We supply pool-care goods to owners of private pools. They ask for a cordless vacuum to clean floor and steps without a hose or the pool's own pump.

We request a design for a handheld rechargeable pool vacuum:

1. Volume: 30,000 a year.
2. It works fully submerged to 3 m (IP68), in chlorinated water of 5 to 35 °C, and is left in the sun between uses.
3. It runs for 40 minutes on a charge, at 33 W from an 11.1 V supply. A separate base charges it at 12.6 V and 1 A through contacts on the outside, which must carry no voltage under water.
4. With a clean filter it moves at least 80 L/min. It holds back grit of 0.3 mm and larger.
5. It holds at least 0.5 L of debris and keeps it when switched off or lifted out. The water drains by itself. The user can see when it is full, and empties it without tools.
6. It loosens settled dirt on the floor and along the foot of a wall. The head lies flat while the body is held anywhere from 30 to 70 degrees from the floor.
7. On the floor it is no longer than 700 mm and no wider than 320 mm. It weighs no more than 2.0 kg dry, and sinks by itself.
8. It is used by hand or on a telescopic pole of 29.5 mm bore, which has two opposite holes for 5.5 mm spring pins, 16 mm from its end. Changing over needs no tools.
9. The handle takes a push of 100 N along the body.
10. It starts and stops under water, and switches itself off when jammed, run dry or too hot.
11. A workshop can replace the battery with a screwdriver.

---

**What the brief means in numbers**

- Energy: 33 W for 40 minutes is 22 Wh. Three 18650 cells of 2 Ah in series would give 11.1 V × 2 Ah = 22.2 Wh, with nothing spare. I take cells of 3 Ah, the same size: 11.1 V × 3 Ah = 33.3 Wh.
- Depth: 3 m of water is 0.03 N/mm² on everything dry.
- Flow: I design for 95 L/min, so that 80 is kept with some margin.
- Push: 100 N at the middle of the grip.

**1. Dirt stops before the pump**

With the filter behind the pump, leaves and pebbles would pass vanes only 10 mm high and jam them. So the order is head, neck, filter, pump, outlets. The duct's bore of 48 x 28 mm has about 1,260 mm², so 95 L/min runs at 1.25 m/s, far above the speed at which sand sinks.

**2. A cone that empties through its wide end**

A straight filter as wide as the nozzle, 54 mm, needs 218 mm for 0.5 L and empties through a 54 mm hole. A cone 146 mm long, from 21 to 51 mm radius inside, holds 0.63 L and opens to 81 mm. It is 250 micron stainless cloth with a PP cage moulded round it. A silicone flap at its nose opens with the flow and falls shut behind the debris. A sponge ring on the pump guard closes the wide end and presses the cone onto the nozzle.

The canister round it is clear ABS, to show the load. A keel under its nose holds a second flap: suction keeps it shut, and the water's weight opens it out of the pool.

**3. Two quarter-turn locks, not a bayonet**

The canister must stand one way up, for the neck's pivot and the drain. Turning it home in a bayonet would drag the rim's O-ring round: about 50 N (estimated) × 75 mm = 3.8 N m with wet hands. Two acetal knobs draw it straight in over the last 1.7 mm instead. The O-ring is squeezed by only 11%, so that it slides.

**4. A direct-driven impeller**

At 4,600 rpm a 36 mm impeller has a rim speed of 8.7 m/s. With an estimated whirl of 1.5 m/s it gives 8.7 × 1.5 / 9.81 = 1.3 m of head.

| Impeller | Torque |
|---|---|
| Water: 1.58 kg/s × 0.018 m × 1.5 m/s | 0.043 N m |
| Motor, rated | 0.047 N m |
| Motor, stalled | 0.165 N m |

A 12 V motor of the 555 size does this without gears. Only 0.004 N m is left for seals and disc friction, which is tight. The motor's own bushes carry the shaft, and a sintered stainless hub takes the torque from its flat.

**5. One dry chamber, closed by the water**

Motor, pack and board share one chamber. Pack and motor lie side by side; in line they would add some 70 mm and use nearly all of the length allowed. Water presses the chamber onto its cover with 0.03 × π/4 × 79.5² = 150 N, so depth helps the face seal. The 3 mm bulkhead, taken as a plain disc of 39.5 mm radius, sees 1.26 × 0.03 × (39.5/3)² = 6.6 MPa; doubled at the shaft's hole that is 13 MPa, and ASA yields at about 40.

Two greased lip seals stand in a die-cast aluminium mount, close to the motor's front bush. The motor loses 33 − 0.047 × 482 = 10 W. The mount leads much of it through its nose to the water behind the impeller. I estimate the can at 25 K and the pack at 10 K over the water.

**6. A board that knows when to stop**

The button is a silicone boot over a 5 N switch; 3 m of water push its plunger with about 3 N. The controller cuts off at 9 V, at 55 °C in the pack, at 4.5 A (a jam) or under 1.2 A for 30 s (a dry run). A diode blocks all but a leakage to the charging contacts. These touch spring pins on the board, so they need no leads. The power leads of motor and pack are 0.75 mm², with latching plugs. No cable crosses a moving joint.

**7. A head meant to stay flat**

A bellows neck would seal better, but would buckle under the push. A rigid neck with a cross barrel turns on 13 mm trunnions, from 26 to 80 degrees. The barrel has 0.5 mm of room or more round it, which costs some suction. Three 38 mm wheels hold the mouth, 29 x 68 mm, 6 mm above the floor. Underside tufts reach 1.5 mm below the wheels when free, and side tufts sweep the foot of a wall.

**8. One socket for grip and pole**

A socket 66 mm deep takes either the grip or the pole connector, each held by a sprung acetal pin. The push acts 60 mm from the stem's axis: 6.0 N m on a section of 1,520 mm³ gives 4.0 MPa, and 0.5 MPa from the thrust.

**How the pieces are made**

- Injection moulding for nearly all, with 0.6 degrees of draft on most walls. ASA for most outer parts, because of the sun; PP for cage and brush carriers; acetal for wheels, knobs and springs; glass-filled PP for impeller and connector; flame-retardant ABS and PC round the cells; the ASA cover they stand on must become so too.
- Die casting for the motor mount, whose seal bore is reamed.
- Sintering for the hub, cold heading for the contacts, die cutting for the sponge ring.
- Bought: motor, pack, seals, O-rings, switch, plugs, axles, tufts, mesh and screws.

**Order of assembly**

1. Screw the motor to its mount, and press in the shaft seals.
2. Clip the knobs into the chamber cover; add mount and impeller.
3. Fit pack, battery cover and board, and plug in.
4. Close the chamber with six screws, and leak-test it through the button's hole before the housing hides it.
5. Add the rear housing, pump cover, guard, boot and housing plate, and leak-test the closed unit from outside.
6. Fit drain and filter to the canister.
7. Build the head round the neck, snap the neck into the nozzle, and lock on the power unit.
8. Latch in the grip.

For a new battery, the grip is unlatched and the plate comes off (three screws), then the chamber (six), the board (two) and the battery cover (three).

**Check against the brief**

| Need | Verdict |
|---|---|
| 30,000 a year | Met for moulding: at a minute a shot, 500 hours a year per mould |
| Sun, chlorine, 5 to 35 °C | To be tested: the clear ABS ages sooner in the sun than the ASA, and the pack's heat there is still to be measured |
| 3 m, IP68 | To be tested; each unit is leak-tested, but before its button's boot goes on, so the closed unit needs a second test from outside |
| 40 min at 33 W | Met: 33.3 Wh for 22 Wh, so two thirds of a charge will do. The rest is for ageing and for the charging diode's drop, which keeps the pack just short of full; with 22.2 Wh, from cells of 2 Ah, either would cost running time. Cells of 3 Ah cost more and charge for longer, over 3 hours at 1 A |
| Charging, dead contacts | Charging met: 12.6 V, 1 A, on 3 A pins. Dead contacts not shown: the diode's hot leakage must be worked out, and a bleed resistor sized for it |
| 80 L/min | To be tested |
| 0.3 mm grit | Met by the cloth, 250 micron; the joints round it to be tested |
| 0.5 L | Met: 0.63 L |
| Keeps debris, drains | To be tested |
| Visible load, emptying without tools | Emptying met: two knobs free the cone. Load seen through wet steel cloth: to be tested |
| Loosens dirt | To be tested |
| 30 to 70 degrees | Range met: 26 to 80. Lying flat when pulled back not met: the pivot is only 2 mm ahead of the side wheels, so the head leans on its rear tufts. At the pivot's height of 31 mm, a drag of 2/31, 6%, of its load tips the head, and I expect the brushes to drag more than that: the side wheels must move back, how far to be worked out from the brushes' drag |
| 700 x 320 mm | Met: about 622 mm at 30 degrees, 640 mm at the lowest stop; 285 mm over the bristles |
| 2.0 kg | Not shown: 1.8 kg is estimated without the relief valve; the pieces must be summed |
| Sinks | To be tested: 1.8 kg against about 1.55 L displaced, both estimates |
| Pole, change without tools | Met: 29.2 mm spigot in 29.5, sprung 5.5 mm pins 16 mm from the pole's end |
| 100 N push | Stem 4.5 MPa of ASA's 40; the whole chain to be tested |
| Button, automatic stops | To be tested |
| Battery change | Met: 14 screws |

Weak spots that stay open: the pump's thin torque margin (seal and disc friction must be measured; over 0.004 N m calls for lighter seals); shaft seals that wear and let water to the cells (a life test must set their renewal); and the neck's snap joint, which I estimate at 8 N m in bending, or 16 N across the grip (find the side loads, and deepen the catches to suit).

A chamber without a vent I cannot accept: gas from a failing cell could burst it in the user's hands. It needs a rubber relief valve that opens only outward, sized and tested for that gas, but stays shut on air merely warmed by the sun: its loss would leave suction in the chamber, which adds to the water's push on seals and button.

To the buyer: the model that follows still lacks the valve, the flame-retardant cover, the bleed resistor and the shifted wheels. The valve and the cover hold up release because people could be hurt, the resistor and the wheels because your dead contacts and flat head hang on them.

design.py (build123d, millimetres) builds the pieces and their assembly, and ends with product, the parts list, where each made piece names the folder of its shop programs. Its other words: bodies: what moves as one, the first standing still; joins: how the copies of a body hold; joints: a tree, each at 0 in the pose drawn; after: joints that move first; holds_by: the pair that keeps a setting, or hand, or load; stops: copies that meet at the end of a range; rolls: how it runs on the floor; cables: drawn only; order: each copy with the way it comes from, and how far; show: about six seconds of the product at work; stands: false if it is held, hung or bolted down; comes_out: pulls right out; along: threaded on before the wire is fixed; beside: lies by the product; limbs: a latch, tab or flap that bends as part of its piece; yearly: how many are made in a year; spec: the ratings, loads, sizes and flows of such a product; turn: leaves its place by turning; drives: what moves each axis. Part 1 of 3:

FILE: design.py
"""Cordless handheld pool vacuum: wheeled head, pivoting neck, clear canister with a mesh cone, sealed battery pump, hand grip."""
import functools
from math import acos, atan2, cos, degrees, radians, sin, sqrt, tan

from build123d import *
from build123d import SkipClean


WALL = 2.2
DRAFT = 0.6
PLAY = 0.2
CORNER, SHUT_OFF = 1, 3  # radius of the inside corners between walls; draft where the halves of a mould shut on each other
SCREW_D, PILOT_D, CLEAR_D, BOSS_D = 2.9, 2.4, 3.2, 6.4  # ST2.9 thread-forming screws

# Head: x from its nose to the rear, z up from the floor
HEAD_WALL = 2
SKIRT_Z, DECK_Z = 7, 21
UNDER_Z = DECK_Z - HEAD_WALL
NOSE_R, NOSE_ANGLE = 138, 37
FRONT_CORNER, REAR_CORNER, TAIL = (-44, 114, 32), (56, 120, 17), (63, 0, 500)  # x, y, radius
NOSE_TIP = FRONT_CORNER[0] - FRONT_CORNER[1] * tan(radians(NOSE_ANGLE))
NOSE_CENTRE = NOSE_TIP + NOSE_R / cos(radians(NOSE_ANGLE))
BEVEL_Z, BEVEL_IN = 12, 6
PIVOT_Z, LEAN = 31, 31
LEAN_LOW, LEAN_HIGH = 26, 80  # where the neck meets the edges of the cradle's window
BARREL_R, BARREL_HALF = 22, 43.5
DRUM_R, DRUM_HALF, WINDOW_HALF = 24.5, 46.5, 35
CRADLE_X, CRADLE_HALF, CRADLE_Z = -27, 49, 45
GUSSET_Y, GUSSET_Z = (-42, -14, 14, 42), 37
TRUNNION_R, TRUNNION_END = 6.5, 54
WHEEL_R, WHEEL_HALF, AXLE_D, AXLE_LENGTH = 19, 4, 4, 22
WHEELS = ((-70, 0), (2, -75), (2, 75))
HOOD_R, HOOD_HALF, BLISTER_R, BLISTER_HALF, BLISTER_Z = 24.5, 7, 6, 13, 20.5
FINGER_Y, FINGER_HALF, FINGER_THICK, FINGER_BARB = 9.3, 1.8, 1.5, 0.65  # four of them hold a wheel with about 25 N
BARB_Z, FINGER_ROOT = WHEEL_R - 1.5, BLISTER_Z + BLISTER_R - 1.5
POCKET_R, POCKET_WIDTH, POCKET_Z, POCKET_ARC = 140, 11, 30, 13.5
FRONT_POCKET, FRONT_POCKET_ANGLE, REAR_POCKET_X = (-42, 69), 25, 51
RETAINER_Z, RETAINER_TOP, FRONT_SCREW, REAR_SCREW = 6, 8.5, (-19, 57), (19, 54)  # unlike pairs, so that the retainer fits one way only
MOUTH = (-23, 6, 34)  # suction mouth: front, rear, half width

# Brushes
TUFT_D, TUFT_TIP_D, TUFT_LENGTH = 2.7, 5.4, 22
TUFT_DEPTH, SCRUB, SINK = 2 * TUFT_D, 1.5, 0.3  # when free, the underside tufts reach SCRUB below the wheels; they are drawn as the floor bends them, and SINK into it
CARRIER_Z, CARRIER_WALL, CARRIER_LAP, CARRIER_START_Y, CARRIER_END_Y = 9.5, 4.2, 4.4, 87, 96
SHELF_Z = DECK_Z - 1.5
TUFTS, UPPER_TUFT_Z, LOWER_TUFT_Z, LOWER_TUFT_DROOP, PAD, LOWER_PAD = 12, 16, 11.6, 37, 2.8, 1.8
HOOKS, HOOK_WIDTH, HOOK_THICK, HOOK_BARB, CATCH_Z = (0.08, 0.48, 0.7), 6, 1.1, 0.85, 13  # shares of the carrier's length
HOOK_SLOT = 2.6  # it passes a hook's head, and the hook's root fills it
CATCH_ROOM = 0.2  # past the barbs, so that they click in whatever the mouldings' scatter
TABS, TAB = (0.22, 0.6), (-4, -2.5, -2.5, 2.5)  # they locate the carrier
BAR_Z = TUFT_LENGTH - TUFT_DEPTH - SCRUB
BAR_HEIGHT, BAR_WIDTH, BAR_TUFTS = 7.4, 5.8, (-10.2, -7.2, -3, 0, 3, 7.2, 10.2)  # underside brushes; tufts in degrees along the bow
BAR_SCREW_D, BAR_SCREW_ANGLE = 2.2, 5.1

# Neck, canister and filter: z along the body from the nozzle's tip, x upward
DUCT_RISE, NOZZLE_AT = 3, 42
NECK_R, NECK_FLAT, NECK_BLEND = 28, 18, 3
SPIGOT_R, SPIGOT_FLAT, SPIGOT_END = 27, 17, 25
BORE_R, BORE_FLAT = 24, 14
MOUTH_LIP_Z, MOUTH_LIP_HALF = -7, 15  # the barrel's lower lip ends in a land
NOZZLE_SLANT, CATCH_AT, CATCH_D, SLEEVE_END = 9, 19, 4, 28
CATCH_DEPTH, CATCH_RAMP, SPIGOT_LIP = 0.4, 22, 2.1  # the spigot thins toward its end, so that it gives to the catches
RIM_AT, POWER_RISE = 305, 9
CANISTER = (  # z, top, bottom, half width, roundness
    (0, 20.5, -20.5, 30, 0.05), (28, 30, -24.5, 34, 0.15), (62, 41, -30, 39.5, 0.55), (102, 53.5, -37.5, 47, 0.85),
    (162, 68, -50, 59, 1), (205, 76.5, -58.5, 67.5, 1), (238, 82, -64, 73, 1), (268, 86, -68, 77, 1), (RIM_AT, 88.5, -70.5, 79.5, 1))
RIM_R, RIM_BAND, RIM_BORE, SEAL_BORE, SEAL_LENGTH = 81.5, 12, 77.5, 75.1, 37
KEEL_HALF, KEEL_R, KEEL_TIP, KEEL_END, KEEL_SLANT = 16, 10, (-50, 50), (-61.5, 240), 41  # x, z
DRAIN_X, DRAIN_HEIGHT, DRAIN_WIDTH, DRAIN_SEAT = -36, 19, 22, 49
FLAP_THICK, FLAP_PAD, STUD_D = 1, 3.4, 2.4
INLET_STUDS, DRAIN_STUDS = (12.4, 11), (DRAIN_X + 4.8, 4.5)  # x, y
CONE_R, CONE_SLOPE, CONE_END = 53.4, 0.205, 203
FILTER_NOSE_R, FILTER_NOSE_FLAT = 29, 20.3
FILTER_RIM_R, FILTER_END = 57.5, 221
RIBS, RIB_WIDTH, HOOPS, HOOP_WIDTH, FIRST_WINDOW = 8, 4.8, (94.5, 131.5, 168.5), 4.2, 57
FLANK_RIBS, RIB_FLARE = (67.5, 112.5, 247.5, 292.5), 4.2  # these ribs widen toward the nose, by so much a side
MESH_THICK, MESH_START, MESH_END, MESH_STEP = 0.35, 53, 210, 0.9  # the cloth stands on a step in the nose
MESH_PITCH, MESH_WIRE = 5, 1.2  # the 250 micron weave is drawn coarser
CAP_SEAT, CAP_R, CAP_END, CAP_PLAY, FLUTES = 217, 49.5, 243.5, 1.5, 12
CAP_FLANGE, GATE_FLAT = 2, 0.5  # the gate's scar lies on a flat of the flange, clear of the cage
LID_DEPTH, GASKET_R, GASKET_WIDTH, GASKET_THICK, GASKET_SQUEEZED = 4.5, 42.2, 6.4, 6, 4  # soft sponge: it shuts the cap and presses the filter onto the nozzle with about 25 N

# Power unit: z along the body from the canister's rim, x upward
GUARD_R, GUARD_FRONT, GUARD_REAR, GUARD_RECESS_R, GUARD_TIP = 71, -58, -46.5, 57, -92
GUARD_POST_R, GUARD_POST_D, GUARD_POST_ANGLES = 63.5, 9, (25, 160, 200, 335)  # uneven, so that the guard fits one way only
SEAT_ARC, SEAT_ANGLES, SEAT_HEIGHT = 22, (30, 155, 205, 330), 1.2  # kidney-shaped rims round the posts
PUMP_R, PUMP_FRONT, PUMP_REAR, EYE_D = 74.6, -38, -34.3, 28
TIE_R, TIE_SINK, TIE_ANGLES = 69, 1.5, (56, 119, 241, 304)  # uneven, so that pump cover and housing fit one way only
PUMP_SCREWS = ((46, 0), (-46, 0), (0, 30), (0, -30))  # they hold the pump cover close to the vanes against the pump's own pressure
SEAL_R, SEAL_CORD, SEAL_LAND = 73.15, 2.5, -31  # O-ring 146 x 2.5 of 50 Shore, squeezed by 11%: the canister slides on and off by hand
IMPELLER_D, IMPELLER_BACK, HUB_FLATS = 36, -23, 7
VANES, VANE_HEIGHT, VANE_THICK, VANE_START, INLET_ANGLE, OUTLET_ANGLE = 6, 10, 1.6, 10.5, 32, 18  # angles to the circumference
BULKHEAD_FRONT, BULKHEAD_REAR = -22, -19
SHOULDER_R, FLANGE_Z, SHOULDER_Z = 80.5, 0.12, 3
GUIDE_Z, KEY_Y = -13, -32
LOCK_Z, LOCK_SEAT, LOCK_TOP, LOCK_BOSS_D, LOCK_ARC_R, LUG_HALF = -8, 72, 83.3, 12, 10.2, 2.5
KNOB_D, KNOB_HEIGHT, KNOB_STEM, KNOB_FLUTES, KNOB_DISH_D = 27, 5.4, 6, 18, 17
KNOB_AT, KNOB_CORD = LOCK_TOP + 0.3, 2  # O-ring 6 x 2
GLAND_R, GLAND_LEAD, GLAND_ANGLE = KNOB_STEM / 2 + 0.78 * KNOB_CORD, 1.4, 20  # the lead-in's mouth is wider than the free ring
GLAND_TOP, GLAND_MOUTH = LOCK_TOP - GLAND_LEAD, GLAND_R + GLAND_LEAD * tan(radians(GLAND_ANGLE))
LIP_ANGLES, LIP_RAMP = (-35, -8, 20), 1.7  # the lip's tip, the end of its ramp, and its heel
DETENT_D, DETENT_DEPTH = 3, 0.2
DETENT_AT = LOCK_ARC_R - DETENT_DEPTH + DETENT_D / 2
CHAMBER_X, CHAMBER_R, CHAMBER_KNEE, CHAMBER_END = -12.5, 39.5, 56, 93.8
TAIL_X, TAIL_R, CHAMBER_SCREW_R, CHAMBER_FLANGE = -3, 27, 47.5, 3.6
CHAMBER_SCREW_ANGLES, DOWEL_D = (26, 88, 150, 210, 272, 334), 3  # uneven, so that the chamber fits one way only
CHAMBER_GLAND = 0.75 * SEAL_CORD  # depth of the seat of the chamber's O-ring, which is soft, so that it does not bow the flange between the screws
MOTOR_D, MOTOR_LENGTH, MOTOR_FACE, MOTOR_HOLES, MOTOR_PILOT, SHAFT_D = 36, 57, -6.5, 25, 13, 4  # 555 can motor
MOTOR_BOSS = 4
SHAFT_END_D, SHAFT_FLAT, SHAFT_SHOULDER, SHAFT_NUT, SHAFT_END = 3, 1, -22.5, -29.5, -34.5
KNOB_CLIP = (5, 11, 0.7)  # DIN 6799: groove, outside, thickness
LIP_SEAL_D, LIP_SEAL_WIDTH = 10, 4
MOUNT_THICK, MOUNT_SCREW_R, MOUNT_SCREW_ANGLES = 3, 25.5, (68, 108, 252, 292)
NOSE_D, NOSE_STEP, NOSE_BORE, NOSE_CORD = 16, -16.5, 18.4, 1.5  # the mount's nose passes the bulkhead in an O-ring 16 x 1.5
MOUNT_OUTLINE = ((-17.5, 8, 8), (-17.5, -8, 8), (-11, -29.5, 4), (13.5, -28, 4), (23, -9, 12), (23, 9, 12), (13.5, 28, 4), (-11, 29.5, 4))
SADDLE_WALL, SADDLE_END, SADDLE_ANGLE, SPINE_ANGLE = 3.4, 22, 85, 28
PACK, PACK_X = (19, 56, 70), -32  # three 18650 cells side by side
FOAM, FOAM_SQUEEZED = (15, 28, 3), 2
PACK_EAR_Z, PACK_SCREWS, PACK_LEAD_Y = -11, ((-18, 29), (-18, -29), (-47, 0)), 22
PLUG_HOLE, PLUG_HOLE_Y = (12.6, 11.2, 1), 20.5  # width, length, corner: it passes the pack's plug, a JST VHR-3N, with its latch
BOARD_X, BOARD_Z, BOARD_R, BOARD_HALF, BOARD_THICK, BOARD_SCREW = -9, 63, 31, 23, 1.6, (-27, 11.5)
BUTTON_X, BUTTON_R, BUTTON_GAP, SWITCH_HEIGHT = -15, 8.5, 0.3, 26  # 3 m of water push the plunger with 3 N, the switch needs 5 N
BATTERY_PLUG_X, MOTOR_PLUG_X, POWER_PITCH = -28, 13, 3.96  # JST VH
HEADER_HEIGHT, PLUG_DEPTH = 10.9, 10.5  # JST VH; a plug is measured over its latch
CONTACT, CONTACT_HEAD_D, CONTACT_HEAD, CONTACT_D, CONTACT_BOSS = (4, 5.5), 7, 1.8, 3, 11
CONTACT_NECK_D, CONTACT_NECK, CONTACT_CORD = 3.5, 2.1, 1.5  # O-ring 3.5 x 1.5
SPRING_PIN = 11  # as fitted; it is 12.5 long when free
CONTACT_LENGTH = CHAMBER_END - BOARD_Z - BOARD_THICK - SPRING_PIN
HOUSING_END, HOUSING_END_R, HOUSING_SLOPE, SCOOP_DEPTH = 98, 44.7, 0.395, 3
SCOOP = ((33.2, 102), (28, 55, 22), (-12, 33, 80), (-82, 20))  # x, z of the step from the housing to its plate
OUTLET = (-23, 8, 86.5, 93.5)  # x from, to, z from, to
BASE_SLOTS = ((17, 9), (-17, 5))  # y, length: unlike, so that the charging base hooks on one way only
PLATE_GAP, PLATE_SLOTS, PLATE_RIBS, PLATE_SCREWS = 0.25, (31, 37.5), (105, 155, 205, 255), ((19, 0), (-15, 15.5), (-15, -15.5))
SOCKET_X, SOCKET_R, SOCKET_MOUTH, SOCKET_DEPTH, SOCKET_BORE, SOCKET_BLEND = 58.3, 19.7, 128, 66, 16.6, 4

# Handle and pole connector: z from the socket's mouth
STEM_R, STEM_LENGTH, TUBE_BORE, LATCH_Z = SOCKET_BORE - PLAY, 63, 13.9, -50
ELBOW_Z, ELBOW_R, ELBOW_ANGLE = 11, 50, 60
GRIP_LENGTH, GRIP_BACK, GRIP_HALF, GRIP_EDGE, SEAT_DEPTH = 98, 15, 14.3, 3.6, 2.2  # the grip is oval, with a straight back
GRIP = ((0, 17.8), (20, 18.6), (40, 18), (58, 16.6), (76, 16.8), (90, 17.8), (104, 18.4))  # along the grip, half height
LAP = 1
DIRECTOR, DIRECTOR_PITCH = (0.7, 0.45, 5), 8  # for ultrasonic welding: base, height and length of an energy director
COLLAR_R, COLLAR_LENGTH = 19, 4
POLE_R, POLE_LENGTH, POLE_PIN_Z = 14.5, 72, 20  # for a telescopic pole of 32 mm with a 29.5 mm bore
PIN_D, PIN_HOLE = 5.5, 6.4  # a pin may tilt 17 degrees in its hole, and its leg tilts it 12
PIN_STAGGER = (PIN_HOLE - PIN_D) / 2  # the holes of stem and socket are staggered, so that the pin is free to tilt and yet holds with little play
STEM_HOLE_Z, LATCH_HOLE_Z = LATCH_Z + PIN_STAGGER, SOCKET_MOUTH + LATCH_Z - PIN_STAGGER + 0.1
SPRING_THICK, SPRING_SPREAD = 1.6, 1  # the springs are drawn free: the tube closes each leg by SPRING_SPREAD
LATCH_SPRING, POLE_SPRING = (30, 14), (34, 12)  # length, width
LATCH_REACH, POLE_PIN_REACH, LATCH_BEVEL = 24, 18.5, 1.4  # as fitted
LATCH_BAR, LATCH_BAR_D = 12.8, 3
LATCH_PRESSED, LATCH_STOP, THUMB_DISH = 17.6, 2.2, 0.7  # the pin's reach at its stop, which keeps it in its hole
CONNECTOR_AT, CONNECTOR_AXIS, CONNECTOR_PINS = (304, 105, 307), (0.88, 0.05, 0.48), (-0.42, 0.54, 0.73)

NECK = Plane((0, 0, PIVOT_Z), x_dir=(-sin(radians(LEAN)), 0, cos(radians(LEAN))), z_dir=(cos(radians(LEAN)), 0, sin(radians(LEAN)))).location
NOZZLE = NECK * Pos(DUCT_RISE, 0, NOZZLE_AT)
POWER = NOZZLE * Pos(POWER_RISE, 0, RIM_AT)
SOCKET = POWER * Pos(SOCKET_X, 0, SOCKET_MOUTH)
CONNECTOR = Plane(CONNECTOR_AT, x_dir=Vector(CONNECTOR_PINS).project_to_plane(Plane((0, 0, 0), z_dir=CONNECTOR_AXIS)), z_dir=CONNECTOR_AXIS).location
CUT, KEEP = Mode.SUBTRACT, Mode.INTERSECT
FLIP, ALONG_X, ALONG_Y = Rot(180, 0, 0), Rot(0, 90, 0), Rot(-90, 0, 0)


# Plain bodies that the features are made of

def slope(length, draft=DRAFT):
    return abs(length) * tan(radians(draft))


def polar(r, angle):
    return r * cos(radians(angle)), r * sin(radians(angle))


def outline(*corners, closed=True):
    """A wire through corners (x, y), or (x, y, radius) where the corner is rounded."""
    points, runs = [Vector(*c[:2]) for c in corners], []
    for k, (corner, p) in enumerate(zip(corners, points)):
        if len(corner) < 3:
            runs.append([p])
            continue
        a, b = (points[k - 1] - p).normalized(), (points[(k + 1) % len(points)] - p).normalized()
        half, r = radians(a.get_angle(b)) / 2, corner[2]
        runs.append([p + a * (r / tan(half)), p + (a + b).normalized() * (r / sin(half) - r), p + b * (r / tan(half))])
    edges = []
    for run, following in zip(runs, runs[1:] + (runs[:1] if closed else [])):
        edges += [Edge.make_three_point_arc(*run)] if len(run) == 3 else []
        edges.append(Edge.make_line(run[-1], following[0]))
    return Wire(edges)


def oblong(x0, x1, y0, y1, r=0):
    return Face(outline(*[(x, y, r) if r else (x, y) for x, y in ((x0, y0), (x1, y0), (x1, y1), (x0, y1))]))


def block(x0, x1, y0, y1, z0, z1):
    return Solid.make_box(x1 - x0, y1 - y0, z1 - z0, Plane((x0, y0, z0)))


def turned(*profile, angle=360):
    """A profile of (radius, z) turned about Z."""
    return Solid.revolve(Plane.XZ * Face(outline(*profile)), angle, Axis.Z)


def post(d, z0, z1, draft=DRAFT):
    """Round, d across at z0, narrowing toward z1."""
    return turned((0, z0), (d / 2, z0), (d / 2 - slope(z1 - z0, draft), z1), (0, z1))


def raised(face, z0, z1, draft=DRAFT):
    """A face of the XY plane, at z0, narrowing toward z1."""
    solid = Solid.extrude(Pos(0, 0, z0) * face, (0, 0, z1 - z0))
    sides = [f for f in solid.faces() if f.bounding_box().size.Z > 0.01]
    return solid.draft(sides, Plane((0, 0, z0), z_dir=(0, 0, z1 - z0)), draft) if draft else solid


def across(half, *corners):
    """An outline of (x, z), from y = -half to half."""
    return Solid.extrude(Plane.XZ.offset(half) * Face(outline(*corners)), (0, 2 * half, 0))


def flanks(half, z0, z1, draft=DRAFT):
    """All between two drafted planes, 2 x half apart in y at z0."""
    top = half - slope(z1 - z0, draft)
    return Rot(0, 0, 90) * across(150, (-half, z0), (half, z0), (top, z1), (-top, z1))


def arch(r, half, z0, centre, edge=0, draft=1):
    """A drum about Y on drafted legs that stand at z0."""
    apex = centre + r / sin(radians(draft))
    foot = slope(apex - z0, draft)
    drum = (across(half + 1, (-foot, z0), (foot, z0), (0, apex, r)) & flanks(half, z0, centre + r + 1)).solid()
    return drum.fillet(edge, [e for e in drum.edges() if abs(e.center().Y) > 1 and e.center().Z > z0 + 0.1]) if edge else drum


def duct(r, flat, z0, z1, draft=DRAFT, low=None, corner=0):
    """Round sides between a flat top and bottom, narrowing toward z1."""
    less, low = slope(z1 - z0, draft), low or flat
    solid = (post(2 * r, z0, z1, draft) & across(r + 5, (-low, z0), (flat, z0), (flat - less, z1), (less - low, z1))).solid()
    return solid.fillet(corner, [e for e in solid.edges() if e.bounding_box().size.Z > 1 and abs(e.center().X) > 1]) if corner else solid


def bow(width, arc, r=0):
    """A bar bent to POCKET_R, with its middle at the origin and its back toward +x."""
    inner, outer = POCKET_R - width / 2, POCKET_R + width / 2
    at = lambda radius, angle: Vector(*polar(radius, angle)) - Vector(POCKET_R, 0)
    face = Face(Wire([Edge.make_three_point_arc(at(outer, -arc), at(outer, 0), at(outer, arc)), Edge.make_line(at(outer, arc), at(inner, arc)),
                      Edge.make_three_point_arc(at(inner, arc), at(inner, 0), at(inner, -arc)), Edge.make_line(at(inner, -arc), at(outer, -arc))]))
    return face.fillet_2d(r, face.vertices()) if r else face


def on_bow(angle):
    return Pos(-POCKET_R, 0) * Rot(0, 0, angle) * Pos(POCKET_R, 0)


def level(edges, z):
    """Those that lie at that height."""
    return [e for e in edges if abs(e.bounding_box().min.Z - z) + abs(e.bounding_box().max.Z - z) < 0.01]


def round_edges(solid, z, r):
    """Rounds the edges of the face at that height."""
    return solid.fillet(r, level(solid.edges(), z))


def cored(room, wall):
    """The room up to that wall, rounded where they meet."""
    rest = (room - wall).solid()
    return rest.fillet(CORNER, new_edges(room, wall, combined=rest))


def spots(points):
    return Locations(*[tuple(p) for p in points])


# Head

FRONT_POCKETS = [Pos(FRONT_POCKET[0], side * FRONT_POCKET[1]) * Rot(0, 0, 180 - side * FRONT_POCKET_ANGLE) for side in (-1, 1)]
BARS = FRONT_POCKETS + [Pos(REAR_POCKET_X, 0) * on_bow(side * (POCKET_ARC - 0.5)) for side in (-1, 1)]
BAR_SCREWS = [bar * on_bow(side * BAR_SCREW_ANGLE) for bar in BARS for side in (-1, 1)]
RETAINER_SCREWS = [(x, side * y) for x, y in (FRONT_SCREW, REAR_SCREW) for side in (-1, 1)]


def head_plan(grow=0):
    left = lambda c: (c[0], -c[1], c[2])
    wire = outline((NOSE_TIP, 0, NOSE_R), left(FRONT_CORNER), left(REAR_CORNER), TAIL, REAR_CORNER, FRONT_CORNER)
    return Face(wire.offset_2d(grow) if grow else wire)


def along_edge(share, side=1):
    """A place on the head's edge under a side brush; x points outward."""
    start = (NOSE_TIP + CARRIER_START_Y * tan(radians(NOSE_ANGLE)), CARRIER_START_Y)
    end = (TAIL[0] + (REAR_CORNER[0] - TAIL[0]) * CARRIER_END_Y / REAR_CORNER[1], CARRIER_END_Y)
    path = outline(start, FRONT_CORNER, REAR_CORNER, end, closed=False)
    p, way = path.position_at(share), path.tangent_at(share)
    return Plane((p.X, side * p.Y, 0), x_dir=(-way.Y, side * way.X, 0), z_dir=(0, 0, 1)).location


def brush_zone(grow=0):
    """The part of the plan that the right side brush spans."""
    ends = [(along_edge(share) * Pos(x, y)).position for share, x, y in ((0, 25, grow), (0, -12, grow), (1, -12, -grow), (1, 25, -grow))]
    return Face(outline(*[(p.X, p.Y) for p in ends], (ends[3].X, 150), (ends[0].X, 150)))


def hook_places():
    return [along_edge(share, side) for share in HOOKS for side in (-1, 1)]


def hook_slot():
    x, half = -CARRIER_LAP - 0.05, HOOK_WIDTH / 2 + PLAY
    return oblong(x, x + HOOK_SLOT, -half, half)


def nose_bevel(inset, angle):
    lean = BEVEL_IN / (DECK_Z - BEVEL_Z)
    edge = lambda z: NOSE_R - inset - lean * (z - BEVEL_Z)
    return Pos(NOSE_CENTRE, 0) * Rot(0, 0, 180 - angle) * turned((edge(9), 9), (NOSE_R + 5, 9), (NOSE_R + 5, 23), (edge(23), 23), angle=2 * angle)


def pocket(arc):
    """The raised pocket of an underside brush."""
    bar = raised(bow(POCKET_WIDTH, arc, 2.5), UNDER_Z, POCKET_Z)
    return bar.chamfer(0.6, None, bar.faces().sort_by(Axis.Z)[-1].edges())


def pocket_room(arc):
    top = POCKET_Z - HEAD_WALL
    return round_edges(raised(bow(POCKET_WIDTH - 2 * HEAD_WALL, arc - 0.8, CORNER + 0.4), UNDER_Z - 3, top), top, CORNER)


def cradle(inset, z0):
    """The box in front of the barrel, with its sloping roof."""
    x, top = CRADLE_X + inset, CRADLE_Z - inset
    roof = across(CRADLE_HALF + 1, (x - 1, z0), (-10, z0), (-10, top + 7.5), (x + 3.5, top + 1.5), (x + 3, top), (x - 1, top))
    box = (raised(oblong(x, -11 - inset, inset - CRADLE_HALF, CRADLE_HALF - inset, 4 - inset), z0, top + 9) & roof).solid()
    return box.fillet(CORNER, [e for e in level(box.edges(), top) if e.center().X < x + 2.5]) if inset else box


def cradle_window():
    def stop(lean, t, s):
        return s * cos(radians(lean)) - t * sin(radians(lean)), PIVOT_Z + s * sin(radians(lean)) + t * cos(radians(lean))
    top, bottom = DUCT_RISE + NECK_FLAT - 0.05, DUCT_RISE - NECK_FLAT + 0.15
    return across(WINDOW_HALF, stop(LEAN_HIGH, top, 0), stop(LEAN_LOW, bottom, 10), stop(LEAN_LOW, bottom, 32), (40, 70), stop(LEAN_HIGH, top, 35))


@functools.cache
def head_room():
    """The hollow underside of the head plate."""
    w = HEAD_WALL
    with BuildPart() as room:
        add(round_edges(raised(head_plan(-w), SKIRT_Z - 1, SHELF_Z - w, 1), SHELF_Z - w, CORNER))
        add(round_edges(raised(head_plan(-CARRIER_LAP - w - 1), SKIRT_Z - 1, UNDER_Z, 1), UNDER_Z, CORNER))
        add(nose_bevel(2.5, NOSE_ANGLE + 2.3), mode=CUT)
        with Locations(*hook_places()):  # grooves in the skirt, into which the side brushes' hooks bend
            add(raised(hook_slot(), SHELF_Z - w, SKIRT_Z - 1, -1))
        with spots(WHEELS):
            add(arch(HOOD_R - w, HOOD_HALF - w, SKIRT_Z - 1, WHEEL_R, CORNER))
            add(arch(BLISTER_R - 1.5, BLISTER_HALF - 1.1, UNDER_Z - 1, BLISTER_Z) - flanks(HOOD_HALF - 0.3, UNDER_Z - 2, HOOD_R + 3, -DRAFT))
        with Locations(*FRONT_POCKETS):
            add(pocket_room(POCKET_ARC))
        add(Pos(REAR_POCKET_X, 0) * pocket_room(2 * POCKET_ARC))
        add(arch(DRUM_R - w, DRUM_HALF - w, UNDER_Z - 1, PIVOT_Z, CORNER, SHUT_OFF))
        add(cradle(w, UNDER_Z - 1))
        add(arch(TRUNNION_R + PLAY, TRUNNION_END + 0.6, UNDER_Z - 1, PIVOT_Z))
    return room.part


def axle_slots():
    return [Pos(x, y) * arch(AXLE_D / 2 + 0.02, HOOD_HALF + 0.4, UNDER_Z - 2, WHEEL_R) for x, y in WHEELS]


def finger_flanks():
    """A wheel's fingers and the window between them narrow downward together."""
    return flanks(FINGER_HALF + slope(5, SHUT_OFF), FINGER_ROOT + 5, SKIRT_Z, SHUT_OFF)


def wheel_windows():
    """The holes over the axle's ends, through which a wheel is pushed out."""
    window = raised(oblong(-2.1, 2.1, -5, 5), BARB_Z, WHEEL_R + 10, -DRAFT) & finger_flanks()
    return [Pos(x, y + side * FINGER_Y) * window for x, y in WHEELS for side in (-1, 1)]


def make_head_plate():
    w = HEAD_WALL
    with BuildPart() as plate:
        add(round_edges(raised(head_plan(), SKIRT_Z, DECK_Z, 1), DECK_Z, 1))
        add(nose_bevel(0, NOSE_ANGLE + 1.5), mode=CUT)
        shelf = raised(brush_zone(0.3), SHELF_Z, DECK_Z + 1, 0) - raised(head_plan(-CARRIER_LAP - 0.3), SHELF_Z, DECK_Z + 1, 0)
        add([shelf, shelf.mirror(Plane.XZ)], mode=CUT)
        deck = plate.part
        with spots(WHEELS):  # wheel hoods
            add(arch(HOOD_R, HOOD_HALF, BEVEL_Z - 1, WHEEL_R, 1.8))
        with Locations(*FRONT_POCKETS):  # pockets of the underside brushes
            add(pocket(POCKET_ARC))
        add(Pos(REAR_POCKET_X, 0) * pocket(2 * POCKET_ARC))
        add(arch(DRUM_R, DRUM_HALF, UNDER_Z, PIVOT_Z, 1.2))
        add(cradle(0, UNDER_Z))
        add(arch(TRUNNION_R + PLAY + w, TRUNNION_END + 0.6 + w, UNDER_Z, PIVOT_Z, 1))
        fillet([e for e in new_edges(deck, combined=plate.part) if e.bounding_box().max.Z < DECK_Z + 0.01], CORNER)
        add(arch(TRUNNION_R + PLAY + w + 1.5, DRUM_HALF + 4.5, UNDER_Z, PIVOT_Z, 0.8))
        with spots(WHEELS):  # hub blisters
            add(arch(BLISTER_R + 1.3, HOOD_HALF + 0.8, UNDER_Z + 0.5, BLISTER_Z))
            add(arch(BLISTER_R, BLISTER_HALF, UNDER_Z + 0.5, BLISTER_Z, 1))
        with spots((0, y) for y in GUSSET_Y):
            add(across(1, (CRADLE_X - 6, DECK_Z - 1), (CRADLE_X + 1, DECK_Z - 1), (CRADLE_X + 1, GUSSET_Z)) & flanks(0.9, UNDER_Z, CRADLE_Z))
        add(head_room(), mode=CUT)
        add(cradle_window(), mode=CUT)
        add(axle_slots(), mode=CUT)
        with spots(WHEELS):  # fingers that hang from the blister's roof and snap under the axle
            root, tip, barb = FINGER_ROOT, WHEEL_R - 4.4, AXLE_D / 2 - FINGER_BARB
            finger = across(5, (2.1, root), (2.1, BARB_Z), (barb, BARB_Z), (barb, BARB_Z - 0.8), (2.3, tip), (3.2, tip), (2.1 + FINGER_THICK, root)) & finger_flanks()
            add([Rot(0, 0, turn) * Pos(0, side * FINGER_Y) * finger for turn in (0, 180) for side in (-1, 1)])
        add(wheel_windows(), mode=CUT)
        with Locations(*BAR_SCREWS):  # bosses for the underside brushes
            add(raised(oblong(-4, 4, -2.3, 2.3), POCKET_Z - w + 0.5, BAR_Z + BAR_HEIGHT))
            add(post(0.8 * BAR_SCREW_D, BAR_Z + BAR_HEIGHT, POCKET_Z - 1.1, 0), mode=CUT)
        with Locations(*hook_places()):  # catches of the side brushes
            x = -CARRIER_LAP - 0.05
            add(raised(oblong(x - 1.6, x + 0.05, -HOOK_WIDTH / 2 - 1, HOOK_WIDTH / 2 + 1), UNDER_Z + 0.3, CATCH_Z + CATCH_ROOM))
            add(raised(hook_slot(), SHELF_Z - w - CORNER, DECK_Z + 1, 0), mode=CUT)
        with Locations(*[along_edge(share, side) for share in TABS for side in (-1, 1)]):
            add(block(TAB[0] - 0.05, TAB[1] + 0.05, TAB[2] - 0.1, TAB[3] + 0.1, SHELF_Z - w - CORNER, SHELF_Z), mode=CUT)
        with spots(RETAINER_SCREWS):
            add(post(BOSS_D + 0.2, UNDER_Z + 0.5, RETAINER_TOP))
            add(post(PILOT_D, RETAINER_TOP, UNDER_Z - 1), mode=CUT)
    return plate.part


def make_retainer():
    """Closes the cradle from below: suction mouth and the lower halves of the pivot's bearings."""
    w, floor = HEAD_WALL, RETAINER_TOP
    with BuildPart() as retainer:
        add(raised(oblong(CRADLE_X - 1.2, DRUM_R + 1.7, -FRONT_SCREW[1] - 5, FRONT_SCREW[1] + 5, 7), RETAINER_Z, floor))
        add(raised(oblong(CRADLE_X, DRUM_R + 0.5, -DRUM_HALF - 0.4, DRUM_HALF + 0.4, 3), floor, UNDER_Z - 0.1))
        fillet(retainer.faces().filter_by(Plane.XY).sort_by(Axis.Z)[1].inner_wires().edges(), CORNER)
        foot, top = FRONT_SCREW[1] + 3, DRUM_HALF - 0.5
        with Locations(*[Pos(x, 0) * Rot(0, 0, 90) for x in (-10, 10)]):  # gussets that carry the bearings' load to the screws
            add(across(1, (-foot, floor), (foot, floor), (top, UNDER_Z - 0.5), (-top, UNDER_Z - 0.5)) & flanks(0.8, floor, UNDER_Z))
        saddle = TRUNNION_R + 0.1
        with Locations((0, DRUM_HALF - 0.85), (0, 0.85 - DRUM_HALF)):
            add(raised(oblong(-saddle, saddle, -1, 1), UNDER_Z - 0.1, PIVOT_Z - 3.5))
        add(round_edges(raised(oblong(CRADLE_X + w, DRUM_R + 0.5 - w, w - DRUM_HALF, DRUM_HALF - w, CORNER + 0.4), UNDER_Z - 0.1, floor), floor, CORNER), mode=CUT)
        add(Pos(0, 0, PIVOT_Z) * ALONG_Y * post(2 * (TRUNNION_R + PLAY), -60, 60, 0), mode=CUT)
        add(raised(oblong(MOUTH[0], MOUTH[1], -MOUTH[2], MOUTH[2], 8), RETAINER_Z, floor, 0), mode=CUT)
        with spots(RETAINER_SCREWS[2:]):  # collars that locate it on the rear bosses
            r = BOSS_D / 2 + 0.1
            add(turned((r, floor), (r + 1.6, floor), (r + 1.5, floor + 2), (r + 0.6, floor + 2), (r + 0.05, floor + 1.3)))
        with spots(RETAINER_SCREWS):
            add(post(CLEAR_D, RETAINER_Z, floor, 0), mode=CUT)
    return retainer.part


def make_wheel():
    bore, hub = AXLE_D / 2 + 0.12, WHEEL_HALF + 0.7
    with BuildPart() as wheel:  # crowned rim, web and hub
        with BuildSketch(Plane.XZ):
            Polygon((bore, 0), (WHEEL_R, 0), (WHEEL_R - 0.15, WHEEL_HALF - 1), (WHEEL_R - 1, WHEEL_HALF), (WHEEL_R - 2, WHEEL_HALF), (WHEEL_R - 2.4, 1),
                    (bore + 2, 1), (bore + 1.7, hub), (bore + 0.3, hub), (bore, hub - 0.3), align=None)
        revolve(axis=Axis.Z)
        mirror(about=Plane.XY)
    return wheel.part


def make_axle():
    with BuildPart() as axle:
        Cylinder(AXLE_D / 2, AXLE_LENGTH, align=(Align.CENTER, Align.CENTER, Align.MIN))
        chamfer(axle.edges().filter_by(GeomType.CIRCLE), 0.3)
    return axle.part


def tuft_share(k):
    return (k + 0.45) / (TUFTS - 0.1)


def tuft_places(side):
    """Where each tuft of a side brush leaves its carrier; z points along the tuft."""
    upper = [along_edge(tuft_share(k), side) * Pos(CARRIER_WALL + PAD, 0, UPPER_TUFT_Z) * ALONG_X for k in range(TUFTS)]
    lower = [along_edge(tuft_share(k + 0.5), side) * Pos(CARRIER_WALL + LOWER_PAD, 0, LOWER_TUFT_Z) * Rot(0, 90 + LOWER_TUFT_DROOP, 0) for k in range(TUFTS - 1)]
    return upper + lower


def lower_pad():
    """A bump on the carrier, whose underside stands square to a drooping tuft."""
    face = lambda z: (CARRIER_WALL + LOWER_PAD + (z - LOWER_TUFT_Z) * tan(radians(LOWER_TUFT_DROOP)), z)
    crest, root, half = face(LOWER_TUFT_Z + 1.8), CARRIER_WALL - 1, TUFT_D / 2 + 1.3
    pad = across(half + 1, (root, CARRIER_Z), face(CARRIER_Z), crest, (crest[0] + 0.1, UPPER_TUFT_Z), (root, UPPER_TUFT_Z + 3.5))
    return pad & (flanks(half, UPPER_TUFT_Z, CARRIER_Z, 2) + flanks(half, UPPER_TUFT_Z, UPPER_TUFT_Z + 3.5, 20))


def hook_flanks():
    return flanks(HOOK_WIDTH / 2 + slope(5, SHUT_OFF), SHELF_Z + 5, CARRIER_Z, SHUT_OFF)


def make_right_brush(drilled=True):
    """The carrier of a side brush: it laps over the head's edge and clips on by three hooks."""
    top, x = SHELF_Z + HEAD_WALL, -CARRIER_LAP
    with BuildPart() as carrier:
        add(round_edges(raised(head_plan(CARRIER_WALL), UPPER_TUFT_Z, top, 2), top, 1.5) & raised(brush_zone(), UPPER_TUFT_Z, top + 1, 1))
        add(raised(head_plan(CARRIER_WALL), UPPER_TUFT_Z, CARRIER_Z, 1) & raised(brush_zone(), UPPER_TUFT_Z, CARRIER_Z, 1))
        add(raised(head_plan(0.1), CARRIER_Z, SHELF_Z, 1), mode=CUT)
        add(raised(head_plan(x + 0.3), SHELF_Z, top, -2), mode=CUT)
        with Locations(*tuft_places(1)[:TUFTS]):
            add(post(TUFT_D + 3.5, -PAD - 1, 0, 8))
        with Locations(*[along_edge(tuft_share(k + 0.5)) for k in range(TUFTS - 1)]):
            add(lower_pad())
        with Locations(*[along_edge(share) for share in HOOKS]):
            hook = across(HOOK_WIDTH, (x + 0.35, SHELF_Z + 0.5), (x + 0.1, CATCH_Z), (x - HOOK_BARB, CATCH_Z), (x - HOOK_BARB, CATCH_Z - 0.6),
                          (x + 0.4, CATCH_Z - 2.4), (x + HOOK_THICK, CATCH_Z - 2.4), (x + HOOK_SLOT - 0.1, SHELF_Z + 0.5))
            add(hook & hook_flanks())
        with Locations(*[along_edge(share) for share in TABS]):
            add(raised(oblong(*TAB), SHELF_Z + 0.5, SHELF_Z - HEAD_WALL, 1))
        if drilled:
            with Locations(*tuft_places(1)):
                add(turned((0, 2), (TUFT_D / 2, 2), (TUFT_D / 2, -TUFT_DEPTH), (0, -TUFT_DEPTH - TUFT_D / 2 / tan(radians(59)))), mode=CUT)
    return carrier.part


def make_left_brush(drilled=True):
    with BuildPart() as carrier:
        add(mirror(make_right_brush(drilled), about=Plane.XZ, mode=Mode.PRIVATE))
    return carrier.part


BAR_TUFT_PLACES = [on_bow(angle) for angle in BAR_TUFTS]


def make_under_brush():
    with BuildPart() as bar:
        add(raised(bow(BAR_WIDTH, POCKET_ARC - 1.6, 2), 0, BAR_HEIGHT))
        with Locations(on_bow(-BAR_SCREW_ANGLE), on_bow(BAR_SCREW_ANGLE)):
            add(post(BAR_SCREW_D + 0.35, 0, BAR_HEIGHT), mode=CUT)
        with Locations(*BAR_TUFT_PLACES):
            add(post(TUFT_D + 2 * slope(TUFT_DEPTH), 0, TUFT_DEPTH), mode=CUT)
    return bar.part


def make_tuft():
    tip, root = TUFT_LENGTH - TUFT_DEPTH, TUFT_D / 2 + 0.045
    with BuildPart() as tuft:  # a bundle of filaments drawn as one body
        add(turned((0, -TUFT_DEPTH), (root, -TUFT_DEPTH), (root, 0.8), (1.9, 2.5), (TUFT_TIP_D / 2, tip, 0.6), (0, tip)))
    return tuft.part


def make_floor_tuft():
    """The same tuft, dragged on the floor: its filaments trail toward +x."""
    high, root = BAR_Z + SINK, TUFT_D / 2 + 0.045
    trail = sqrt((SCRUB - SINK) * high / 0.6)
    with BuildPart() as tuft:  # a bundle of filaments drawn as one body
        add(post(2 * root, -TUFT_DEPTH, 0, 0))
        for share in (0, 0.25, 0.5, 0.75, 1):
            with BuildSketch(Plane.XY.offset(share * high)), Locations((trail * share ** 2 * (3 - share) / 2, 0)):
                Circle(root + (TUFT_TIP_D / 2 - root) * sqrt(share))
        loft()
    return tuft.part


# Neck

def nozzle_front(z=0):
    """All that lies ahead of the nozzle's slanted tip."""
    at = lambda x: z + (CANISTER[0][1] - x) * tan(radians(NOZZLE_SLANT)) + 0.3
    return across(45, (-35, at(-35)), (35, at(35)), (35, z - 60), (-35, z - 60))


def under_bore():
    """The part of the barrel's inside that lies under the duct's bore."""
    x = DUCT_RISE - BORE_FLAT + 2.5
    return ALONG_Y * post(2 * (BARREL_R - WALL), -30, 30, 0) & across(35, (-30, 0), (x, 0), (x - slope(BARREL_R, SHUT_OFF), BARREL_R), (-30, BARREL_R))


def neck_mouth():
    """The barrel's mouth and lower chamber, open toward the floor."""
    low = BARREL_R - WALL + DUCT_RISE - 0.4
    chamber = Pos(DUCT_RISE, 0) * duct(BORE_R, BORE_FLAT, 0, BARREL_R, low=low) & under_bore()
    return Pos(DUCT_RISE, 0) * duct(BORE_R + slope(25), BORE_FLAT + slope(25), -25, 0, low=low + slope(25), corner=CORNER) + chamber


def neck_bore():
    end, flare = NOZZLE_AT + SPIGOT_END, NOZZLE_AT - 2
    r, flat = SPIGOT_R - SPIGOT_LIP, SPIGOT_FLAT - SPIGOT_LIP
    thin = duct(r, flat, end, NOZZLE_AT + 6, corner=CORNER) + duct(r - slope(SPIGOT_END - 6), flat - slope(SPIGOT_END - 6), NOZZLE_AT + 6, flare, 8, corner=CORNER)
    return Pos(DUCT_RISE, 0) * (duct(BORE_R + slope(end), BORE_FLAT + slope(end), end, 0, corner=CORNER) + thin) - under_bore()


def neck_body():
    """The barrel, blended into the duct."""
    barrel = ALONG_Y * post(2 * BARREL_R, -BARREL_HALF, BARREL_HALF, 0)
    tube = Pos(DUCT_RISE, 0) * (duct(NECK_R, NECK_FLAT, 0, NOZZLE_AT + SPIGOT_END, corner=NECK_BLEND) & nozzle_front(NOZZLE_AT))
    body = (Rot(0, 90, 0) * barrel + tube).solid()
    return body.fillet(NECK_BLEND, [e for e in new_edges(Rot(0, 90, 0) * barrel, tube, combined=body) if e.center().Z > 1])


def make_neck():
    end, catch = NOZZLE_AT + SPIGOT_END, NOZZLE_AT + CATCH_AT
    with BuildPart() as neck:
        add(neck_body())
        with Locations((DUCT_RISE, 0)):
            add(duct(SPIGOT_R + slope(catch - 30), SPIGOT_FLAT + slope(catch - 30), 30, end))
        shell = Pos(DUCT_RISE, 0) * post(2 * (BORE_R + 3.6), -30, 30, 0)
        for turn in (ALONG_Y, FLIP * ALONG_Y):  # cored ends and trunnions
            add(cored(turn * turned((TRUNNION_R + 0.8, 12), (BARREL_R - WALL - 0.3, 12), (BARREL_R - WALL + 0.1, BARREL_HALF), (TRUNNION_R + 0.4, BARREL_HALF)), shell), mode=CUT)
            add(turn * turned((0, BARREL_HALF), (TRUNNION_R, BARREL_HALF), (TRUNNION_R - 0.1, TRUNNION_END - 0.6), (TRUNNION_R - 0.6, TRUNNION_END), (0, TRUNNION_END)))
            add(cored(turn * post(9.4, TRUNNION_END, 20), shell), mode=CUT)
        add(neck_bore(), mode=CUT)
        add(neck_mouth(), mode=CUT)
        add(round_edges(raised(oblong(-30, -10, -MOUTH_LIP_HALF, MOUTH_LIP_HALF, 3), -25, MOUTH_LIP_Z, 2), MOUTH_LIP_Z, CORNER), mode=CUT)
        add(Pos(DUCT_RISE, 0, catch) * ALONG_Y * post(CATCH_D + 0.2, -30, 30, 0), mode=CUT)  # the nozzle's catches snap in here
    return neck.part


# Canister and its drain valve

def canister_section(z, top, bottom, half, roundness, inset):
    top, bottom, half = top - inset, bottom + inset, half - inset
    y, crown, mid = half * sin(radians(46)), half * (1 - cos(radians(46))) * roundness, (top + bottom) / 2
    ring = [(top - crown, -y), (top, 0), (top - crown, y), (mid, half), (bottom + crown, y), (bottom, 0), (bottom + crown, -y), (mid, -half), (top - crown, -y)]
    return Wire([Edge.make_three_point_arc(*[(*p, z) for p in ring[k:k + 3]]) for k in (0, 2, 4, 6)])


@functools.cache
def canister_body(inset):
    return Solid.make_loft([canister_section(*row, inset) for row in CANISTER])


def keel_face_z(x, inset=0):
    return KEEL_TIP[1] + (KEEL_TIP[0] - x) / tan(radians(KEEL_SLANT)) + inset / sin(radians(KEEL_SLANT))


def keel_front(inset=0):
    """All that lies ahead of the keel's slanted face."""
    return across(40, (-70, keel_face_z(-70, inset)), (0, keel_face_z(0, inset)), (0, -40), (-70, -40))


def keel(inset):
    fall = (KEEL_END[0] - KEEL_TIP[0]) / (KEEL_END[1] - KEEL_TIP[1])
    ends = [Pos(0, 0, z) * oblong(KEEL_TIP[0] + fall * (z - KEEL_TIP[1]) + inset, -19.5 - inset / 2, -half + inset, half - inset).outer_wire()
            for z, half in ((10, KEEL_HALF - 0.5), (KEEL_END[1] + inset, KEEL_HALF + 3))]
    ends = [w.fillet_2d(KEEL_R - inset, w.vertices().sort_by(Axis.X)[:2]) for w in ends]
    return Solid.make_loft(ends, ruled=True) - keel_front(inset)


def drain_port(grow=0):
    return oblong(DRAIN_X - DRAIN_HEIGHT / 2 - grow, DRAIN_X + DRAIN_HEIGHT / 2 + grow, -DRAIN_WIDTH / 2 - grow, DRAIN_WIDTH / 2 + grow, 5.5 + grow)


LOCKS = [Rot(0, 0, angle) * Pos(0, 0, LOCK_Z) * ALONG_X for angle in (0, 180)]  # z outward, x toward the nozzle

def lock_plan(r, rear):
    """Round toward the nozzle, and running square to the rim."""
    apex = r / sin(radians(DRAFT))
    return Face(outline((-rear, -slope(apex + rear)), (apex, 0, r), (-rear, slope(apex + rear))))


def sleeve_root(z=0):
    """Where the sleeve and the outer wall are one."""
    return across(45, (-35, z + 17), (10, z + 17), (35, z + 4), (35, -5), (-35, -5))


def rim_notches():
    """For the locks' bosses, and for the key that lets the canister fit one way only."""
    key = block(-90, -60, KEY_Y - 2, KEY_Y + 2, -3.3, 1)
    return [key, *[lock * raised(lock_plan(LOCK_BOSS_D / 2 + 0.35, 1 - LOCK_Z), 70, 90, 0) for lock in LOCKS]]


def make_canister():
    rim = Pos(POWER_RISE, 0, RIM_AT)
    with BuildPart() as canister:
        add(canister_body(0))
        add(keel(0))
        fillet(canister.edges(Select.NEW), CORNER)
        add(rim * turned((RIM_BORE - 1, -RIM_BAND), (RIM_R - 2.3, -RIM_BAND), (RIM_R - 1.7, -3), (RIM_R, -3, 1), (RIM_R, 0), (RIM_BORE - 1, 0)))
        with Locations(*[rim * lock for lock in LOCKS]):  # the raised arcs that the locks turn against
            add(Pos(0.9, 0) * raised(lock_plan(LOCK_ARC_R - 0.9, 0.9 - LOCK_Z), RIM_BORE - 1.5, LOCK_TOP + 0.2, 0) & Rot(0, 1, 0) * block(-20, 20, -20, 20, 70, LOCK_TOP - 0.3))
            add(Pos(DETENT_AT, 0) * post(DETENT_D + 0.2, RIM_R - 1.5, LOCK_TOP, 0), mode=CUT)  # notch for the knob's detent
        sleeve = duct(SPIGOT_R + 2 + slope(SLEEVE_END), SPIGOT_FLAT + 2 + slope(SLEEVE_END), 0, SLEEVE_END)
        add(canister_body(WALL + 0.1) + keel(WALL) - sleeve_root() - sleeve, mode=CUT)
        add(rim * turned((0, -SEAL_LENGTH), (SEAL_BORE, -SEAL_LENGTH), (RIM_BORE, 0), (0, 0)), mode=CUT)
        for end in (-1, SLEEVE_END + 1):
            add(duct(SPIGOT_R + 0.15 + slope(end - CATCH_AT), SPIGOT_FLAT + 0.15 + slope(end - CATCH_AT), end, CATCH_AT), mode=CUT)
        add(nozzle_front(), mode=CUT)
        crest = CATCH_D / 2 - (CATCH_DEPTH + 0.1) / tan(radians(CATCH_RAMP))
        for turn in (ALONG_Y, FLIP * ALONG_Y):  # conical catches: the head pushes on and pulls off with about 50 N
            add(Pos(0, 0, CATCH_AT) * turn * turned((0, SPIGOT_R + 0.6), (CATCH_D / 2, SPIGOT_R + 0.6), (CATCH_D / 2, SPIGOT_R + 0.1), (crest, SPIGOT_R - CATCH_DEPTH), (0, SPIGOT_R - CATCH_DEPTH)))
        add(raised(drain_port(0.1), 15, DRAIN_SEAT + 3, 0), mode=CUT)
        add([rim * notch for notch in rim_notches()], mode=CUT)
    return canister.part


def stud(length):
    """A pull-through stud under a rubber flap."""
    return turned((0, 0), (STUD_D / 2, 0), (STUD_D / 2, length), (STUD_D / 2 + 0.6, length), (STUD_D / 2 + 0.6, length + 0.4), (0.7, length + 2), (0, length + 2))


def make_drain_seat():
    """A short duct in the keel; its slotted floor is the flap's seat and keeps debris out."""
    with BuildPart() as seat:
        add(raised(drain_port(), 20, DRAIN_SEAT + 1.6))
        add(raised(drain_port(1.8), 15, DRAIN_SEAT, 0) & keel_front())
        add(keel_front(-1.6), mode=CUT)
        add(raised(drain_port(-1.5), 15, DRAIN_SEAT), mode=CUT)
        with spots((DRAIN_X - 2.2, y) for y in (-4.6, 0, 4.6)):
            add(raised(oblong(-3.6, 3.6, -1.7, 1.7, 1), DRAIN_SEAT, DRAIN_SEAT + 2, 0), mode=CUT)
        with spots((DRAIN_STUDS[0], side * DRAIN_STUDS[1]) for side in (-1, 1)):
            add(post(STUD_D, DRAIN_SEAT, DRAIN_SEAT + 2, 0), mode=CUT)
    return seat.part


def make_drain_flap():
    with BuildPart() as flap:
        add(raised(drain_port(-2.4), -FLAP_THICK, 0, 0))
        with spots((DRAIN_STUDS[0], side * DRAIN_STUDS[1]) for side in (-1, 1)):
            add(stud(1.6))
    return flap.part


# Filter

def cone_r(z):
    return CONE_R - CONE_SLOPE * (CONE_END - z)


def filter_nose(inset, z0):
    grow = slope(HOOPS[1] - SLEEVE_END, 1) - inset
    return duct(FILTER_NOSE_R + grow, FILTER_NOSE_FLAT + grow, HOOPS[1], z0, 1)


def filter_body(inset, z0, z1):
    """The cone, and the flattened nose that runs into it."""
    return turned((0, z0), (cone_r(z0) - inset, z0), (cone_r(z1) - inset, z1), (0, z1)) + filter_nose(inset, z0)


WINDOWS = list(zip((FIRST_WINDOW, *[z + HOOP_WIDTH / 2 for z in HOOPS]), (*[z - HOOP_WIDTH / 2 for z in HOOPS], CONE_END)))


def rib_flare(angle, side, z):
    """How much the rib on that side of a column of windows has widened at z."""
    return RIB_FLARE * max((CONE_END - z) / (CONE_END - FIRST_WINDOW), 0) ** 1.5 * ((angle + side * 180 / RIBS) % 360 in FLANK_RIBS)


def window_edge(angle, side, z):
    flare = rib_flare(angle, side, z)
    r = max(cone_r(z), FILTER_NOSE_R - WALL) if flare else cone_r(z)
    return side * (r * sin(radians(180 / RIBS)) - RIB_WIDTH / 2 - flare)


def filter_windows(angle):
    """The column of windows at that angle, between ribs that taper outward."""
    def section(x, a, b, depth):
        half = x * tan(radians(180 / RIBS)) - RIB_WIDTH / 2 / cos(radians(180 / RIBS)) + slope(depth, 1.5)
        corners = [(way * slope(depth, 1) - z, side * (half - rib_flare(angle, side, z)), 0.8) for z, way, side in ((b, -1, -1), (a, 1, -1), (a, 1, 1), (b, -1, 1))]
        return Rot(0, 0, angle) * ALONG_X * Pos(0, 0, x) * outline(*corners)
    nearest = lambda a: FILTER_NOSE_R - 6 if angle % 180 == 90 and a == FIRST_WINDOW else cone_r(a) * 0.8 - 1.5
    return [Solid.make_loft([section(x, a, b, x - cone_r(a)) for x in (nearest(a), cone_r(b) + 6)], ruled=True) for a, b in WINDOWS]


def mesh_gaps(angle):
    """The gaps between the wires in one column of windows."""
    width = lambda z: window_edge(angle, 1, z) - window_edge(angle, -1, z)
    for start, end in WINDOWS:
        rows, columns = round((end - start) / MESH_PITCH), round(width((start + end) / 2) / MESH_PITCH)
        for row in range(rows):
            a, b = (start + (end - start) * (row + k) / rows + (0.5 - k) * MESH_WIRE for k in (0, 1))
            for column in range(columns):
                y = lambda z, k: window_edge(angle, -1, z) + width(z) * (column + k) / columns + (0.5 - k) * MESH_WIRE
                yield Solid.extrude(Face(Wire.make_polygon([(cone_r(a) * 0.7, y(z, k), z) for z, k in ((a, 0), (a, 1), (b, 1), (b, 0))])), (16, 0, 0))


def make_cage():
    seat, inside = SLEEVE_END + 2, FILTER_RIM_R - 3.7
    with BuildPart() as cage:
        add(filter_body(0, SLEEVE_END, CONE_END + 1))
        for z in HOOPS:
            a, b = z - HOOP_WIDTH / 2, z + HOOP_WIDTH / 2
            add(turned((cone_r(a) - 1, a - 0.7), (cone_r(a) + 0.8, a + 0.3), (cone_r(b) + 0.6, b - 0.3), (cone_r(b) - 1, b + 0.7)))
        add(turned((0, CONE_END + 0.2), (CONE_R - 0.5, CONE_END + 0.2), (CONE_R + 1, CONE_END + 0.8), (FILTER_RIM_R - 1.5, CAP_SEAT - 0.5), (FILTER_RIM_R, CAP_SEAT, 1), (FILTER_RIM_R, FILTER_END), (0, FILTER_END)))
        add(duct(SPIGOT_R - 0.05, SPIGOT_FLAT - 0.05, SLEEVE_END, SPIGOT_END + 0.3))  # lip in the nozzle's sleeve
        add(duct(SPIGOT_R - 1.4, SPIGOT_FLAT - 1.4, SPIGOT_END, SLEEVE_END), mode=CUT)
        for inset, z in ((MESH_STEP, seat), (MESH_THICK, MESH_START - 0.8), (0, MESH_START)):
            add(filter_body(WALL + inset, z, MESH_END), mode=CUT)
        add(turned((0, MESH_END), (cone_r(MESH_END) - WALL, MESH_END), (inside - 1, CAP_SEAT), (inside, CAP_SEAT), (inside, CAP_SEAT + 2.1),
                   (inside - 0.55, CAP_SEAT + 2.6), (inside + 0.2, FILTER_END), (0, FILTER_END)), mode=CUT)  # seat and snap bead for the cap
        add(duct(23, 9, SLEEVE_END, seat, 0, low=14.5), mode=CUT)  # the port that the flap shuts
        with spots((INLET_STUDS[0], side * INLET_STUDS[1]) for side in (-1, 1)):
            add(post(STUD_D, SLEEVE_END, seat, 0), mode=CUT)
        add([window for k in range(RIBS) for window in filter_windows(k * 360 / RIBS)], mode=CUT)
    return cage.part


def mesh_panel(angle):
    """The cloth from one rib to the next."""
    with BuildPart() as panel:
        with Locations(Rot(0, 0, -angle)):
            add(filter_body(WALL, MESH_START, MESH_END))
            add(filter_body(WALL + MESH_THICK, MESH_START - 1, MESH_END + 1), mode=CUT)
        add(Rot(0, 0, -180 / RIBS) * turned((0, 0), (RIM_R, 0), (RIM_R, FILTER_END), (0, FILTER_END), angle=360 / RIBS), mode=KEEP)
        add(list(mesh_gaps(angle)), mode=CUT, clean=False)
    return Rot(0, 0, angle) * panel.part.solid()


def make_mesh():
    top, shoulder, side = (mesh_panel(k * 360 / RIBS) for k in range(3))
    half = [top, shoulder, side, shoulder.mirror(Plane.YZ)]
    with SkipClean():
        return top.fuse(*half[1:], *[Rot(0, 0, 180) * panel for panel in half], glue=True)


def make_inlet_flap():
    with BuildPart() as flap:  # a thin hinge, and a pad that keeps the leaf from sagging through its port
        add(duct(24.8, 16.6, 0, FLAP_THICK, 0))
        add(duct(22.5, 5.5, FLAP_THICK, FLAP_PAD, 3, low=16.2))
        with spots((INLET_STUDS[0], side * INLET_STUDS[1]) for side in (-1, 1)):
            add(stud(2).mirror(Plane.XY))
    return flap.part


LID_FACE = CAP_END + CAP_PLAY - LID_DEPTH
CAP_BEAD = LID_FACE - GASKET_SQUEEZED - CAP_SEAT


def make_cap():
    """The ribbed collar by which the filter is lifted out; the pump guard's gasket closes it."""
    height, flange, bead = CAP_END - CAP_SEAT, FILTER_RIM_R - 3.8, CAP_BEAD
    with BuildPart() as cap:
        add(turned((CAP_R - 1.7, 0), (flange, 0), (flange, CAP_FLANGE), (CAP_R + 0.4, CAP_FLANGE), (CAP_R - 0.2, height), (CAP_R - 1.9, height), (CAP_R - 2.1, bead - 5), (CAP_R - 1.9, bead - 8)))
        add(turned((CAP_R - 1.8, bead - 9.5), (CAP_R - 1, bead - 9.5), (CAP_R - 1, bead - 4), (GASKET_R + 2.1, bead - 4, 0.6), (GASKET_R + 1.8, bead, 0.5), (GASKET_R - 1.8, bead, 0.5),
                   (GASKET_R - 1.7, bead - 3.4)))  # funnel lip that the gasket bears on
        with PolarLocations(0, FLUTES, 180 / FLUTES):
            add(raised(Face(outline((CAP_R - 1, -5.4), (CAP_R + 1.9, -2.6), (CAP_R + 1.9, 2.6), (CAP_R - 1, 5.4))), CAP_FLANGE, height - 0.5))
        add(block(flange - GATE_FLAT, flange + 1, -10, 10, 0, CAP_FLANGE), mode=CUT)
    return cap.part


def make_gasket():
    with BuildPart() as gasket:
        with BuildSketch():
            Circle(GASKET_R + GASKET_WIDTH / 2)
            Circle(GASKET_R - GASKET_WIDTH / 2, mode=CUT)
        extrude(amount=GASKET_THICK)
    return gasket.part


# Pump

GUARD_POSTS = [polar(GUARD_POST_R, a) for a in GUARD_POST_ANGLES]
TIES = [polar(TIE_R, a) for a in TIE_ANGLES]
CHAMBER_SCREWS = [(CHAMBER_X + polar(CHAMBER_SCREW_R, a)[0], polar(CHAMBER_SCREW_R, a)[1]) for a in CHAMBER_SCREW_ANGLES]
MOUNT_SCREWS = [polar(MOUNT_SCREW_R, a) for a in MOUNT_SCREW_ANGLES]
MOUNT_Z = MOTOR_FACE - MOUNT_THICK
